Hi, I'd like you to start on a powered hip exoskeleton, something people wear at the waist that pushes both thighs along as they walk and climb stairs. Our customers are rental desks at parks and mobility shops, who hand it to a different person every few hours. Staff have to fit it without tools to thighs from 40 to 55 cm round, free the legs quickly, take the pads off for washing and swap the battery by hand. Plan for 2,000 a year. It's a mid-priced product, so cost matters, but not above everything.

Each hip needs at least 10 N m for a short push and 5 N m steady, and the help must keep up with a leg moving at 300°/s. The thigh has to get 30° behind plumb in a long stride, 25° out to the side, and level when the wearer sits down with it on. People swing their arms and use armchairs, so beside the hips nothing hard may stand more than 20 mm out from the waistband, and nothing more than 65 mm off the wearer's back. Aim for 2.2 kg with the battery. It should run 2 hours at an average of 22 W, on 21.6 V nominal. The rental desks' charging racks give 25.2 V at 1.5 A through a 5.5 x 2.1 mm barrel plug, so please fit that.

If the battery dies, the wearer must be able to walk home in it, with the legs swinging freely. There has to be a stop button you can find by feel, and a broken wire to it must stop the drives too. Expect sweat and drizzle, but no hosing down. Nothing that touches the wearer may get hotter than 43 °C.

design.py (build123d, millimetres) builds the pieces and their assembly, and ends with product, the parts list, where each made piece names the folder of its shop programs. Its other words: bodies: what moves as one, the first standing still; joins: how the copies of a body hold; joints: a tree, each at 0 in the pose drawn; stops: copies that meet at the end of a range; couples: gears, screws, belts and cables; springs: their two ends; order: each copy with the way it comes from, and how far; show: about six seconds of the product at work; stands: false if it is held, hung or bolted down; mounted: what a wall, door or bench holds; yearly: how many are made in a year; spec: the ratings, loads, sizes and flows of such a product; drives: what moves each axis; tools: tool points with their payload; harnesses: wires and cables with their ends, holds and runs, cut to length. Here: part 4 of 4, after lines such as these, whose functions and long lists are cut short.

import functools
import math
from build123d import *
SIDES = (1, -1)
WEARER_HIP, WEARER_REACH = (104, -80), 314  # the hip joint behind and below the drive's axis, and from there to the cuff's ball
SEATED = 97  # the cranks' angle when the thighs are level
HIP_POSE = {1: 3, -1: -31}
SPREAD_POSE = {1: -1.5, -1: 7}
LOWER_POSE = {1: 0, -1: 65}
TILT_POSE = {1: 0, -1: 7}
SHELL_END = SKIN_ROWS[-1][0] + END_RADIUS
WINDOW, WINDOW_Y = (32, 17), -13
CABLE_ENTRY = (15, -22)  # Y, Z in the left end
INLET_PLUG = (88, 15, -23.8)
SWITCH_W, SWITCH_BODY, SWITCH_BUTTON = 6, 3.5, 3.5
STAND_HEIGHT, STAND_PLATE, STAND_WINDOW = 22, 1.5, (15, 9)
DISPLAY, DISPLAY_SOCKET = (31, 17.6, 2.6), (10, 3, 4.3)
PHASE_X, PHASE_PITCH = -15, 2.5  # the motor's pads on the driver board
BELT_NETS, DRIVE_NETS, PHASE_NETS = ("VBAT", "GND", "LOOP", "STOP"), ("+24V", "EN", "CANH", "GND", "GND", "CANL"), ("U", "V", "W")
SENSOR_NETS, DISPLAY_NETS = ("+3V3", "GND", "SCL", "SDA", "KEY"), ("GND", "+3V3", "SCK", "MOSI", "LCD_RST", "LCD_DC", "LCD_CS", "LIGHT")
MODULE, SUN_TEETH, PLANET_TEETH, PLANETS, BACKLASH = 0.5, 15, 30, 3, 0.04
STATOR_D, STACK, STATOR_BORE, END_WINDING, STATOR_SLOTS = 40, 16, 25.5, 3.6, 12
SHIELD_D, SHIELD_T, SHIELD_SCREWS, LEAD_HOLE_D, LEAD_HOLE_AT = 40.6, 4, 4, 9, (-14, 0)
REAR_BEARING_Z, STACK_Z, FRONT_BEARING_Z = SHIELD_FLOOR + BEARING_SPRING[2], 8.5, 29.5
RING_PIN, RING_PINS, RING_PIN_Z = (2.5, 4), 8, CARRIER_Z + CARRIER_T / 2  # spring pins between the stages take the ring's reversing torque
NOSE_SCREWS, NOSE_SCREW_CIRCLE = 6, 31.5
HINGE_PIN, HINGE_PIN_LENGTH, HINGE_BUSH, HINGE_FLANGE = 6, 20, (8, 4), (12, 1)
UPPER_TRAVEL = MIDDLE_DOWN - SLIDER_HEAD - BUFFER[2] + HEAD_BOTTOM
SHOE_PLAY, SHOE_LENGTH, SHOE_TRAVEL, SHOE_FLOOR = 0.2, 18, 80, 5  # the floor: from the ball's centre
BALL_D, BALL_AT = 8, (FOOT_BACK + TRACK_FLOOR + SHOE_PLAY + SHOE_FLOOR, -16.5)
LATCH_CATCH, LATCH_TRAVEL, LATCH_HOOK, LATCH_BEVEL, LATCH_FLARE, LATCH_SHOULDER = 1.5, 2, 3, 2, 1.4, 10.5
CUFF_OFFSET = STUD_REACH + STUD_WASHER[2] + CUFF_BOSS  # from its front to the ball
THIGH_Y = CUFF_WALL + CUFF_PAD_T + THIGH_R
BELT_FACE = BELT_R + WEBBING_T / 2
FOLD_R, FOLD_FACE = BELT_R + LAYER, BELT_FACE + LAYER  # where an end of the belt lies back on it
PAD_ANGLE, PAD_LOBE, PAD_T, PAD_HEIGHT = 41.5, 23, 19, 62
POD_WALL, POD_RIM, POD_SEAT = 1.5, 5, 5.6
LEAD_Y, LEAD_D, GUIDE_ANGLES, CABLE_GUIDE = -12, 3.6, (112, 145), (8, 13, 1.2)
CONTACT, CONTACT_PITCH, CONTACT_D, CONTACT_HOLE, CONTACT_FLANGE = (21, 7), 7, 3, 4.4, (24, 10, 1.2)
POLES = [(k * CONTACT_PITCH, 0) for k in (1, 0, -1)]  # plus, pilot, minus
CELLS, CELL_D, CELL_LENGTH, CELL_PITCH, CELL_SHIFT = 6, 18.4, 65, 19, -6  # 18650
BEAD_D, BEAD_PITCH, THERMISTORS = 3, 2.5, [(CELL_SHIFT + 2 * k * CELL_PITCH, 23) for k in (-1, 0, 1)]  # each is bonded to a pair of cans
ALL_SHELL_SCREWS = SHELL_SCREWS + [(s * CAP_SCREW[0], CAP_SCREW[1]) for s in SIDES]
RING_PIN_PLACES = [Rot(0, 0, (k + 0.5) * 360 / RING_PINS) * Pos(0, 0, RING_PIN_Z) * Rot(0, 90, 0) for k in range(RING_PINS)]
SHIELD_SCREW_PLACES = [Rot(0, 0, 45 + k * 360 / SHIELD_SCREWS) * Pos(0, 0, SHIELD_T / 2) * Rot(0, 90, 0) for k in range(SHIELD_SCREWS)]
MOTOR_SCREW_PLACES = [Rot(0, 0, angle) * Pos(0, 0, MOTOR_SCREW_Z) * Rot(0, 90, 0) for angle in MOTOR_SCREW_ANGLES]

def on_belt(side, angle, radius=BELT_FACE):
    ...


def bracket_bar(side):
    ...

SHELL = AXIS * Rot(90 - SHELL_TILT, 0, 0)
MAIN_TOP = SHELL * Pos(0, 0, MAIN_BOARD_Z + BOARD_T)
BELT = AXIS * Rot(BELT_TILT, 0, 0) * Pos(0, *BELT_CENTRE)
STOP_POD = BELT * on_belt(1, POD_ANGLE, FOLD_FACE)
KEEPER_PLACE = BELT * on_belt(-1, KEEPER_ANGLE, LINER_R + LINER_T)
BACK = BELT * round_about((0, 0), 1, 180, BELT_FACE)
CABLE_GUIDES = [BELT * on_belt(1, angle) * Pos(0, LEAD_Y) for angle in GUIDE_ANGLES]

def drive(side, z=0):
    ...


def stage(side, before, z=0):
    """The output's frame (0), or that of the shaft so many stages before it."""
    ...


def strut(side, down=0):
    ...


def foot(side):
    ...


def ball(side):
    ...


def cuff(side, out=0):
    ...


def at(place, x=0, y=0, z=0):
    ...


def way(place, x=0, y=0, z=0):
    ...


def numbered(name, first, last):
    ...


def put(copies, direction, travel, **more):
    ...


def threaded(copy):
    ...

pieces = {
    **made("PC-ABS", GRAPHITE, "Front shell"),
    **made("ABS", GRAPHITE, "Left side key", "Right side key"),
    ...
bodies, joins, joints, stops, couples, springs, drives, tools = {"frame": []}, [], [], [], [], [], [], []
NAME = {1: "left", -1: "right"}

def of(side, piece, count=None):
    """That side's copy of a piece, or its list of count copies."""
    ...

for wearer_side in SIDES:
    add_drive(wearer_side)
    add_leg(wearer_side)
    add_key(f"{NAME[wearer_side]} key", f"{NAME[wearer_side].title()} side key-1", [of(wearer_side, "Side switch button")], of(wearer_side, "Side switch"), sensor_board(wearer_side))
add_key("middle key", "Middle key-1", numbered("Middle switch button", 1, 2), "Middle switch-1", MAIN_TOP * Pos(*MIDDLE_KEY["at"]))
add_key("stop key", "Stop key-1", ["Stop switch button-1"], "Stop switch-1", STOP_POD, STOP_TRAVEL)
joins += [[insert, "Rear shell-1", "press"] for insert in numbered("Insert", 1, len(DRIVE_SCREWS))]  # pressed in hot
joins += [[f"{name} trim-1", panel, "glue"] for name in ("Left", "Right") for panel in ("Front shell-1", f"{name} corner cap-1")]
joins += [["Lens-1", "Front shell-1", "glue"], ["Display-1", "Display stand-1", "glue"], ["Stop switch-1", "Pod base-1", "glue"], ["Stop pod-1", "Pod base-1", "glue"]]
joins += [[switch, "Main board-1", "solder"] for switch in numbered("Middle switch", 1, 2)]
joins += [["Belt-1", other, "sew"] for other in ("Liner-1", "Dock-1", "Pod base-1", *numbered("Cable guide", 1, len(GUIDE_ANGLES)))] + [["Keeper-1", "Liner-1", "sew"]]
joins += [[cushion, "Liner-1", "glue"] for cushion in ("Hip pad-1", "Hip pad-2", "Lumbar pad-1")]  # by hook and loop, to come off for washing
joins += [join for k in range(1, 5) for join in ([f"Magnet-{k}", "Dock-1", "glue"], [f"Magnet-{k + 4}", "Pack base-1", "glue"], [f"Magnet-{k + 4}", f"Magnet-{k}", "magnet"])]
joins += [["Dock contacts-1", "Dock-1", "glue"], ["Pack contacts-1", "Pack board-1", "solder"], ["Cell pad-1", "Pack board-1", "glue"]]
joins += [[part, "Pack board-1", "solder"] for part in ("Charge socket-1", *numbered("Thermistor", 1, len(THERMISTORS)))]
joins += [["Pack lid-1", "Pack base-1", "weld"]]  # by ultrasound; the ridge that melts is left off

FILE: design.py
joins += [[f"Cell link-{k}", f"Cell-{k + j}", "weld"] for k in range(1, CELLS) for j in (0, 1)] + [["End tab-1", "Cell-1", "weld"], ["End tab-2", f"Cell-{CELLS}", "weld"]]
joins += [[tab, "Pack board-1", "solder"] for tab in (*numbered("Cell link", 1, CELLS - 1), *numbered("End tab", 1, 2))]


# ---------------------------------------------------------------- Order of assembly
def drive_steps(side):
    name, one = NAME[side], functools.partial(of, side)
    out, back = way(drive(side), z=1), way(drive(side), z=-1)
    rotor_bearings, output_bearings = ([list(pair) for pair in zip(one(f"{b} bearing inner ring", 2), one(f"{b} bearing outer ring", 2))] for b in ("Rotor", "Output"))

    def planet_steps(which):
        for wheel, bush in zip(one(f"{which} planet", PLANETS), one(f"{which} bush", PLANETS)):
            yield {"group": f"bushed {wheel}", "steps": [{"put": [wheel]}, put(bush, back, 10)]}
            yield put(f"@bushed {wheel}", back, 30)

    return [
        {"group": f"{name} rotor", "steps": [{"put": [one("Rotor shaft")]}, put(one("Motor rotor"), back, 35), put(rotor_bearings[0], back, 15),
                                             put(rotor_bearings[1], out, 15), put(one("First sun"), out, 10), put(one("Rotor magnet"), back, 10)]},
        {"group": f"{name} motor", "steps": [
            {"put": [one("Motor housing")]}, put([one("Motor stator"), *one("Motor winding", 2)], back, 35), put(f"@{name} rotor", back, 50),
            put(one("Bearing spring"), back, 10), put(one("End shield"), back, 15),
            *(put(screw, way(drive(side) * place, z=1), 10) for screw, place in zip(one("Shield screw", SHIELD_SCREWS), SHIELD_SCREW_PLACES)),
            put([one("Lead bush"), *one("Board spacer", 3)], back, 10), put(one("Driver board"), back, 10), put(one("Driver screw", 3), back, 15)]},
        {"group": f"{name} first carrier", "steps": [{"put": [one("First carrier")]}, put(one("Second sun"), out, 10), put(one("First pin", PLANETS), back, 10)]},
        {"group": f"{name} output", "steps": [{"put": [one("Output carrier")]}, put(one("Second pin", PLANETS), back, 10), put(one("Output magnet"), out, 35)]},
        {"group": f"{name} drive", "steps": [
            {"put": [one("Gear housing")]}, put(one("Snap ring"), out, 10), put(output_bearings[0], back, 40), put(one("Bearing spacer"), out, 10), put(output_bearings[1], out, 10),
            put(f"@{name} output", back, 60), put(one("Ring gear"), back, 30), *planet_steps("Second"), put(f"@{name} first carrier", back, 30),
            *(put(pin, way(drive(side) * place, z=1), 10) for pin, place in zip(one("Ring pin", RING_PINS), RING_PIN_PLACES)), *planet_steps("First"),
            put(one("Thrust washer"), back, 10), put(f"@{name} motor", back, 20),
            *(put(screw, way(drive(side) * place, z=1), 10) for screw, place in zip(one("Motor screw", 3), MOTOR_SCREW_PLACES))]},
        {"group": f"{name} sensor", "steps": [{"put": [one("Sensor board")]}, put([one("Side switch"), one("Side switch button")], FRONT, 10)]},
    ]


def leg_steps(side):
    name, one = NAME[side], functools.partial(of, side)
    out, back = way(drive(side), z=1), way(drive(side), z=-1)
    up, down, aft, across = (way(strut(side), *v) for v in ((0, 0, 1), (0, 0, -1), (0, 1, 0), (1, 0, 0)))
    outside, inside = way(cuff(side), z=1), way(cuff(side), z=-1)
    wheels, pins, buffers = [list(rings) for rings in zip(one("Roller inner ring", 8), one("Roller outer ring", 8))], one("Roller axle", 4), one("Buffer", 4)
    return [
        {"group": f"{name} foot", "steps": [{"put": [one("Foot")]}, put(one("Latch"), aft, 30), put(one("Latch spring"), aft, 20), put(one("Cuff track"), aft, 15),
                                            put(one("Track screw", 2), aft, 20), put(one("Track pin"), across, 20)]},
        {"group": f"{name} inner stage", "steps": [{"put": [one("Inner tube")]}, put(one("Lower slider"), up, 30), put(one("Drag pad"), up, 10),
                                                   put(one("End ring"), down, 100), put(f"@{name} foot", down, 25)]},
        {"group": f"{name} collar", "steps": [{"put": [one("Collar")]}, *(put(wheel, down, 15) for wheel in wheels[:4]), put(pins[:2], across, 30), put(buffers[2:], up, 30)]},
        {"group": f"{name} slider", "steps": [{"put": [one("Upper slider")]}, *(put(wheel, up, 15) for wheel in wheels[4:]), put(pins[2:], across, 30)]},
        {"group": f"{name} middle stage", "steps": [{"put": [one("Middle tube")]}, put(f"@{name} collar", up, 50), put(f"@{name} slider", up, 35), put(f"@{name} inner stage", down, 170)]},
        {"group": f"{name} head", "steps": [{"put": [one("Strut head")]}, *({"put": [bush], "path": [way(strut(side), y=t * HINGE_BUSH[1]), way(strut(side), z=20)]}
                                                                           for bush, t in zip(one("Hinge bush", 2), SIDES)), put(buffers[:2], down, 5)]},
        {"group": f"{name} strut", "steps": [{"put": [one("Crank")]}, put(one("Stop pin"), back, 15), put(f"@{name} head", down, 30), put(one("Hinge pin"), way(stage(side, 0), x=1), 30),
                                             put(one("Outer tube"), down, 20), put(f"@{name} middle stage", down, 40)]},
        put(one("Hub ring"), out, 20), put(f"@{name} strut", out, 15), put(one("Crank cap"), out, 10), put(one("Crank screw"), out, 15),
        {"group": f"{name} cuff", "steps": [
            {"put": [one("Cuff shell")]}, put(one("Stud nut"), inside, 10), put(one("Stud washer"), outside, 10), put(one("Ball stud"), outside, 10),
            *(put(copy, way(strut(side), x=t), 10) for copy, t in zip(one("Shoe half", 2), SIDES)), put(one("Shoe pin", 2), way(strut(side), x=side), 15),
            put(one("Cuff trim", 2), outside, 10), put(one("Cuff pad"), inside, 30),
            threaded(one("Outer thigh strap")), {"put": [one("Thigh buckle"), one("Thigh buckle tongue")], "along": one("Outer thigh strap")}, threaded(one("Inner thigh strap"))]},
        put(f"@{name} cuff", down, 25, aside={one("Latch"): way(strut(side), y=LATCH_TRAVEL)}),
    ]


FRONT, REAR, BEHIND, BEFORE = way(SHELL, z=1), way(SHELL, z=-1), way(BACK, z=1), way(BACK, z=-1)
order = [
    {"put": ["Rear shell-1"]}, put(numbered("Insert", 1, 8), FRONT, 15),
    {"group": "controller", "steps": [
        {"put": ["Main board-1"]}, *(put([f"Middle switch-{k}", f"Middle switch button-{k}"], FRONT, 10) for k in (1, 2)),
        put("Display stand-1", FRONT, 15), put(numbered("Board screw", 5, 6), REAR, 10), put("Display-1", FRONT, 10)]},
    put("@controller", FRONT, 35), put(numbered("Board screw", 1, 4), FRONT, 35),
    *drive_steps(1), *drive_steps(-1),
    put("@left drive", FRONT, 40), put("@right drive", FRONT, 40), put(numbered("Drive screw", 1, 8), FRONT, 40),
    put("@left sensor", FRONT, 30), put("@right sensor", FRONT, 30), put(numbered("Sensor screw", 1, 4), FRONT, 30),
    {"group": "left bracket", "steps": [{"put": ["Belt bracket-1"]}, put("Grommet-1", [1, 0, 0], 10)]},
    put("@left bracket", [1, 0, 0], 20), put("Belt bracket-2", [-1, 0, 0], 20),
    *(put(of(s, "Bracket screw", NOSE_SCREWS), [s, 0, 0], 25) for s in SIDES),
    # The belt is sewn up flat, with its brackets, liner and fittings, before it is screwed on; here it is built up as it lies when worn
    {"put": ["Buckle tab-1"], "along": "Belt bracket-2"},  # wound round its bar
    {"put": ["Waist buckle-1", "Waist buckle tongue-1"], "along": "Buckle tab-1"}, threaded("Belt-1"),
    put("Keeper-1", way(KEEPER_PLACE, z=1), 10),
    put("Dock-1", BEHIND, 10), put(numbered("Magnet", 1, 4), BEHIND, 20), put(["Dock contacts-1", *numbered("Dock pole", 1, len(POLES))], BEHIND, 20),
    *(put(copies, way(STOP_POD, z=1), 15) for copies in ("Pod base-1", ["Stop switch-1", "Stop switch button-1"], "Stop key-1", "Stop pod-1")),
    *(put(f"Cable guide-{k}", way(place, z=1), 10) for k, place in enumerate(CABLE_GUIDES, 1)),
    {"group": "front cover", "steps": [
        {"put": ["Front shell-1"]}, put("Lens-1", REAR, 40), put(["Left trim-1", "Right trim-1"], REAR, 40),
        put(["Left corner cap-1", "Right corner cap-1"], FRONT, 40)]},
    put(["Middle key-1", "Left side key-1", "Right side key-1"], FRONT, 30), put("@front cover", FRONT, 35), put(numbered("Shell screw", 1, len(ALL_SHELL_SCREWS)), REAR, 45),
    put("Liner-1", way(BELT, z=1), 100), *(put(of(s, "Hip pad"), way(BELT * on_belt(s, PAD_ANGLE), z=-1), 30) for s in SIDES), put("Lumbar pad-1", BEFORE, 20),
    *leg_steps(1), *leg_steps(-1),
    {"group": "battery", "steps": [
        {"put": ["Pack board-1"]}, put(["Pack contacts-1", *numbered("Pack pole", 1, len(POLES))], BEFORE, 10),
        put(["Charge socket-1", *numbered("Thermistor", 1, len(THERMISTORS))], BEHIND, 15), put("Pack base-1", BEFORE, 20), put(numbered("Board screw", 7, 10), BEHIND, 15),
        put(numbered("Magnet", 5, 8), BEFORE, 10), put("Cell pad-1", BEHIND, 10), put(numbered("Cell", 1, CELLS), BEHIND, 20),
        put([*numbered("Cell link", 1, CELLS - 1), *numbered("End tab", 1, 2)], BEHIND, 25), put("Pack lid-1", BEHIND, 25)]},
    put("@battery", BEHIND, 20),
]


# ---------------------------------------------------------------- Wiring
# VBAT: 18 to 25.2 V from the pack through its 8 A fuse and two cut-off transistors, the belt lead, the inlet lead and the slow 5 A fuse; 1 A in walking, 7.5 A for a step's peak.
# The pack's poles are dead until the dock joins pilot to plus; that, or a 25.2 V 1.5 A charger at its socket, also wakes its monitor.
# +24V: VBAT behind the main board's load switch, which rises in 6 ms and is on only while EN is.
# +3V3: a converter on the main board (0.2 A with display and sensor boards), and one on each driver board (0.1 A).
# Each motor: the bridge on its driver board, by the motor leads, 2.8 A and 5.2 A peak. The rotor encoder is on the same board.
# Each driver board: +24V, CAN and EN by its drive lead. Each output sensor and side key: I2C and an input of the main board, by the sensor lead.
# Middle key: two inputs of the main board. A press starts the converter, which the processor then holds on, and the next sets the latch behind EN; a long press switches off.
# Stop key: a closed loop through the belt lead. The key, a broken wire or a loose plug clears the latch, which shuts both bridges and +24V off. There is no brake.
# In a stride the hips are driven in opposite senses, and their torques cancel in the housing; of what is left over, the soft belt bears about 2 N m before the housing rolls.
# Heat: about 9 W in hard walking, which leave by the walls and the vents, with no fan; a thermistor on each driver board lowers the torque before the shell is at 43 C.
def on_board(board, reference, **more):
    return {"board": board, "ref": reference, **more}


def pin_to_pin(name, after, first, second, run, wires, **more):
    """A lead between two ends whose pins are in the same order. wires: (net, size and colour, amps)."""
    return {"name": name, "after": after, "ends": {"a": first, "b": second}, "runs": [run], **more,
            "wires": [[net, f"a.{pin}", f"b.{pin}", size, amps] for pin, (net, size, amps) in enumerate(wires, 1)]}


def signal_wires(nets):
    colours = iter(("yellow", "green", "white", "blue", "grey", "orange"))
    return [(net, "AWG30 " + ({"GND": "black", "+3V3": "red"}.get(net) or next(colours)), 0.05) for net in nets]


def drive_leads(side):
    name, one, index = NAME[side].title(), functools.partial(of, side), SIDES.index(side)
    coils = {"on": one("Motor winding", 2)[0], "by": "lead", "at": at(drive(side, STACK_Z - END_WINDING), PHASE_X), "out": way(drive(side), z=-1),
             "row": way(drive(side), y=1), "pitch": PHASE_PITCH}
    sizes = ("AWG22 PTFE red", "AWG28 PTFE white", "AWG28 PTFE yellow", "AWG22 PTFE black", "AWG28 PTFE black", "AWG28 PTFE green")
    tape = {"by": "tape", "on": one("Gear housing"), "at": at(SHELL, side * 79, 11, 21.5), "along": [1, 0, 0]}
    return [
        pin_to_pin(f"{name} motor leads", one("Driver board"), coils, on_board(one("Driver board"), "J2", out=way(drive(side), z=1)), ["a", 10, "b"],
                   [(net, f"AWG22 PTFE {colour}", 2.8) for net, colour in zip(PHASE_NETS, ("yellow", "green", "blue"))]),
        pin_to_pin(f"{name} drive lead", f"@{NAME[side]} drive", on_board("Main board-1", f"J{2 + index}"), on_board(one("Driver board"), "J1", out=way(drive(side), z=-1)),
                   {"via": ["a", 30, at(SHELL, side * 26.5, -5, 22), "b"], "cover": "twisted"}, zip(DRIVE_NETS, sizes, (1.5, 0.01, 0.03, 1.5, 0.1, 0.03))),
        pin_to_pin(f"{name} sensor lead", f"@{NAME[side]} sensor", on_board(one("Sensor board"), "J1"), on_board("Main board-1", f"J{4 + index}"),
                   ["a", 45, at(SHELL, side * 103, 18, 18.5), "tape", 70, at(SHELL, side * 50, 10, 21.5), at(SHELL, side * 33, 7, 16), "b"],
                   signal_wires([net if net in ("+3V3", "GND") else f"{net}>{net}_{name[0]}" for net in SENSOR_NETS]), holds={"tape": tape}),
    ]


def along_belt(*angles, face=BELT_FACE):
    return [at(BELT * on_belt(1, angle, face), 0, LEAD_Y, LEAD_D / 2) for angle in angles]


def inlet_plug(toward, mate):
    """Belt and housing part at this pair. It is joined outside the housing's left end, and pushed in before the bracket is screwed on."""
    return {"by": "Micro-Fit 2x2", "at": at(SHELL, *INLET_PLUG), "out": [toward, 0, 0], "row": way(SHELL, y=1), "mates": mate}


BELT_WIRES = ("AWG20 PTFE red", "AWG20 PTFE black", "AWG26 flex blue", "AWG26 flex white")
harnesses = [
    *drive_leads(1), *drive_leads(-1),
    pin_to_pin("Display lead", "Display-1", on_board("Main board-1", "J6"),
               {"on": "Display-1", "by": "JST SH 8", "at": at(MAIN_TOP, 0, WINDOW_Y, STAND_HEIGHT - DISPLAY_SOCKET[2]), "out": REAR, "row": [1, 0, 0]},
               ["a", 17, "b"], signal_wires(DISPLAY_NETS)),
    pin_to_pin("Inlet lead", "@controller", on_board("Main board-1", "J1", out=REAR, after="Main board-1"), inlet_plug(-1, "Belt lead.plug"),
               {"via": ["a", 31, "tape", 66, at(SHELL, 46, 8, -22.5), at(SHELL, 65, 13, -23), "b"], "cover": "twisted"}, zip(BELT_NETS, BELT_WIRES, (3, 3, 0.01, 0.01)),
               holds={"tape": {"by": "tape", "on": "Rear shell-1", "at": at(SHELL, 19, 2, -19.6), "along": [1, 0, 0]}}),
    {"name": "Belt lead", "after": "Stop switch-1",
     "ends": {"dock": {"on": "Dock contacts-1", "by": "lead", "at": at(BACK, -CONTACT[0] / 2, LEAD_Y, 2.2), "out": way(BACK, x=-1), "row": way(BACK, y=1), "pitch": 1.6},
              "link": {"by": "splice", "at": at(BACK, -40, LEAD_Y, 2.2), "along": way(BACK, x=1)},
              "stop": {"on": "Stop switch-1", "by": "lead", "at": at(STOP_POD, SWITCH_W / 2, 0, POD_SEAT + 1.2), "out": way(STOP_POD, x=1), "row": way(STOP_POD, y=1), "pitch": 1.2},
              "plug": inlet_plug(1, "Inlet lead.b")},
     "holds": {**{f"guide{k}": {"by": f"Cable guide-{k}", "at": at(place, z=LEAD_D / 2), "along": way(place, x=1), "after": f"Cable guide-{k}"} for k, place in enumerate(CABLE_GUIDES, 1)},
               "branch": {"by": "glue", "on": "Belt-1", "at": at(STOP_POD, -4, LEAD_Y, LEAD_D / 2), "along": way(STOP_POD, x=1)},
               "grommet": {"by": "Grommet-1", "at": at(SHELL, bracket_bar(1)[0], *CABLE_ENTRY), "along": [1, 0, 0]}},
     "runs": [{"via": ["link", 84, *along_belt(175, 160), "guide2", 71, *along_belt(128), "guide1", 139.5, *along_belt(97, 83), *along_belt(73, 60, face=FOLD_FACE), "branch", 52,
                       *along_belt(39, face=FOLD_FACE), at(SHELL, SHELL_END + 11, CABLE_ENTRY[0] + 1, CABLE_ENTRY[1] - 6), "grommet"], "cover": "braid"},
              ["dock", 31, "link"], ["stop", 31, at(STOP_POD, 11, -5, 5), "branch"], ["grommet", 21, "plug"]],
     "wires": [["VBAT", "dock.1", "link.1", BELT_WIRES[0], 3], ["VBAT", "dock.2", "link.1", BELT_WIRES[0], 0.01], ["VBAT", "link.1", "plug.1", BELT_WIRES[0], 3],
               ["GND", "dock.3", "plug.2", BELT_WIRES[1], 3], ["LOOP", "stop.1", "plug.3", BELT_WIRES[2], 0.01], ["STOP", "stop.2", "plug.4", BELT_WIRES[3], 0.01]]},
]


def leg_follows(angle):
    """The cuff's ball swings about the wearer's hip: its reach from the drive's axis, and how far the thigh leans back from the strut."""
    hip = Vector(*WEARER_HIP).rotate(Axis.Z, angle)
    slant = math.asin((hip.X - BALL_AT[0]) / WEARER_REACH)
    return WEARER_REACH * math.cos(slant) - hip.Y, math.degrees(slant - math.asin((THIGH_Y + CUFF_OFFSET) / WEARER_REACH))


def gait(*strides):
    """Poses from the cranks' angles (left, right). A strut shortens as its thigh comes up: first by its rolling stage, then by the cuff's shoe, and only then by its lower stage."""
    lower = dict(LOWER_POSE)
    for angles in strides:
        move = {}
        for side, angle in zip(SIDES, angles):
            reach, lean = leg_follows(angle)
            name, longer = NAME[side], round(reach - leg_follows(HIP_POSE[1])[0])
            lower[side] = min(max(lower[side], longer), longer + UPPER_TRAVEL + SHOE_TRAVEL)
            upper = max(longer - lower[side], -UPPER_TRAVEL)
            move |= {f"{name} hip": angle - HIP_POSE[side], f"{name} upper slide": upper, f"{name} lower slide": lower[side] - LOWER_POSE[side],
                     f"{name} cuff slide": longer - lower[side] - upper, f"{name} spread": (3 if angle > 0 else 7) - SPREAD_POSE[side], f"{name} cuff.lean": TILT_POSE[side] + round(lean)}
        yield {"move": move, "seconds": 1}


product = {
    "name": "Front-worn powered hip exoskeleton",
    "yearly": 2000,
    "pieces": pieces, "bodies": bodies, "joins": joins, "joints": joints, "stops": stops, "couples": couples, "springs": springs,
    "drives": drives, "tools": tools, "order": order, "harnesses": harnesses,
    "show": list(gait((-20, 35), (35, -20), (-20, 35), (65, -20), (3, 3), (SEATED, SEATED), HIP_POSE.values())),
    "stands": False,
    "mounted": ["Rear shell-1"],  # nothing bolts it down: the belt draws it against the wearer
    "spec": {"grams": 2200,
             "volts": 21.6, "watts": 22, "run_hours": 2,
             "loads": [{"on": of(s, "Cuff track"), "newtons": 33, "way": way(foot(s), y=1), "at": at(ball(s))} for s in SIDES]},  # 12 N m on the shorter strut
}
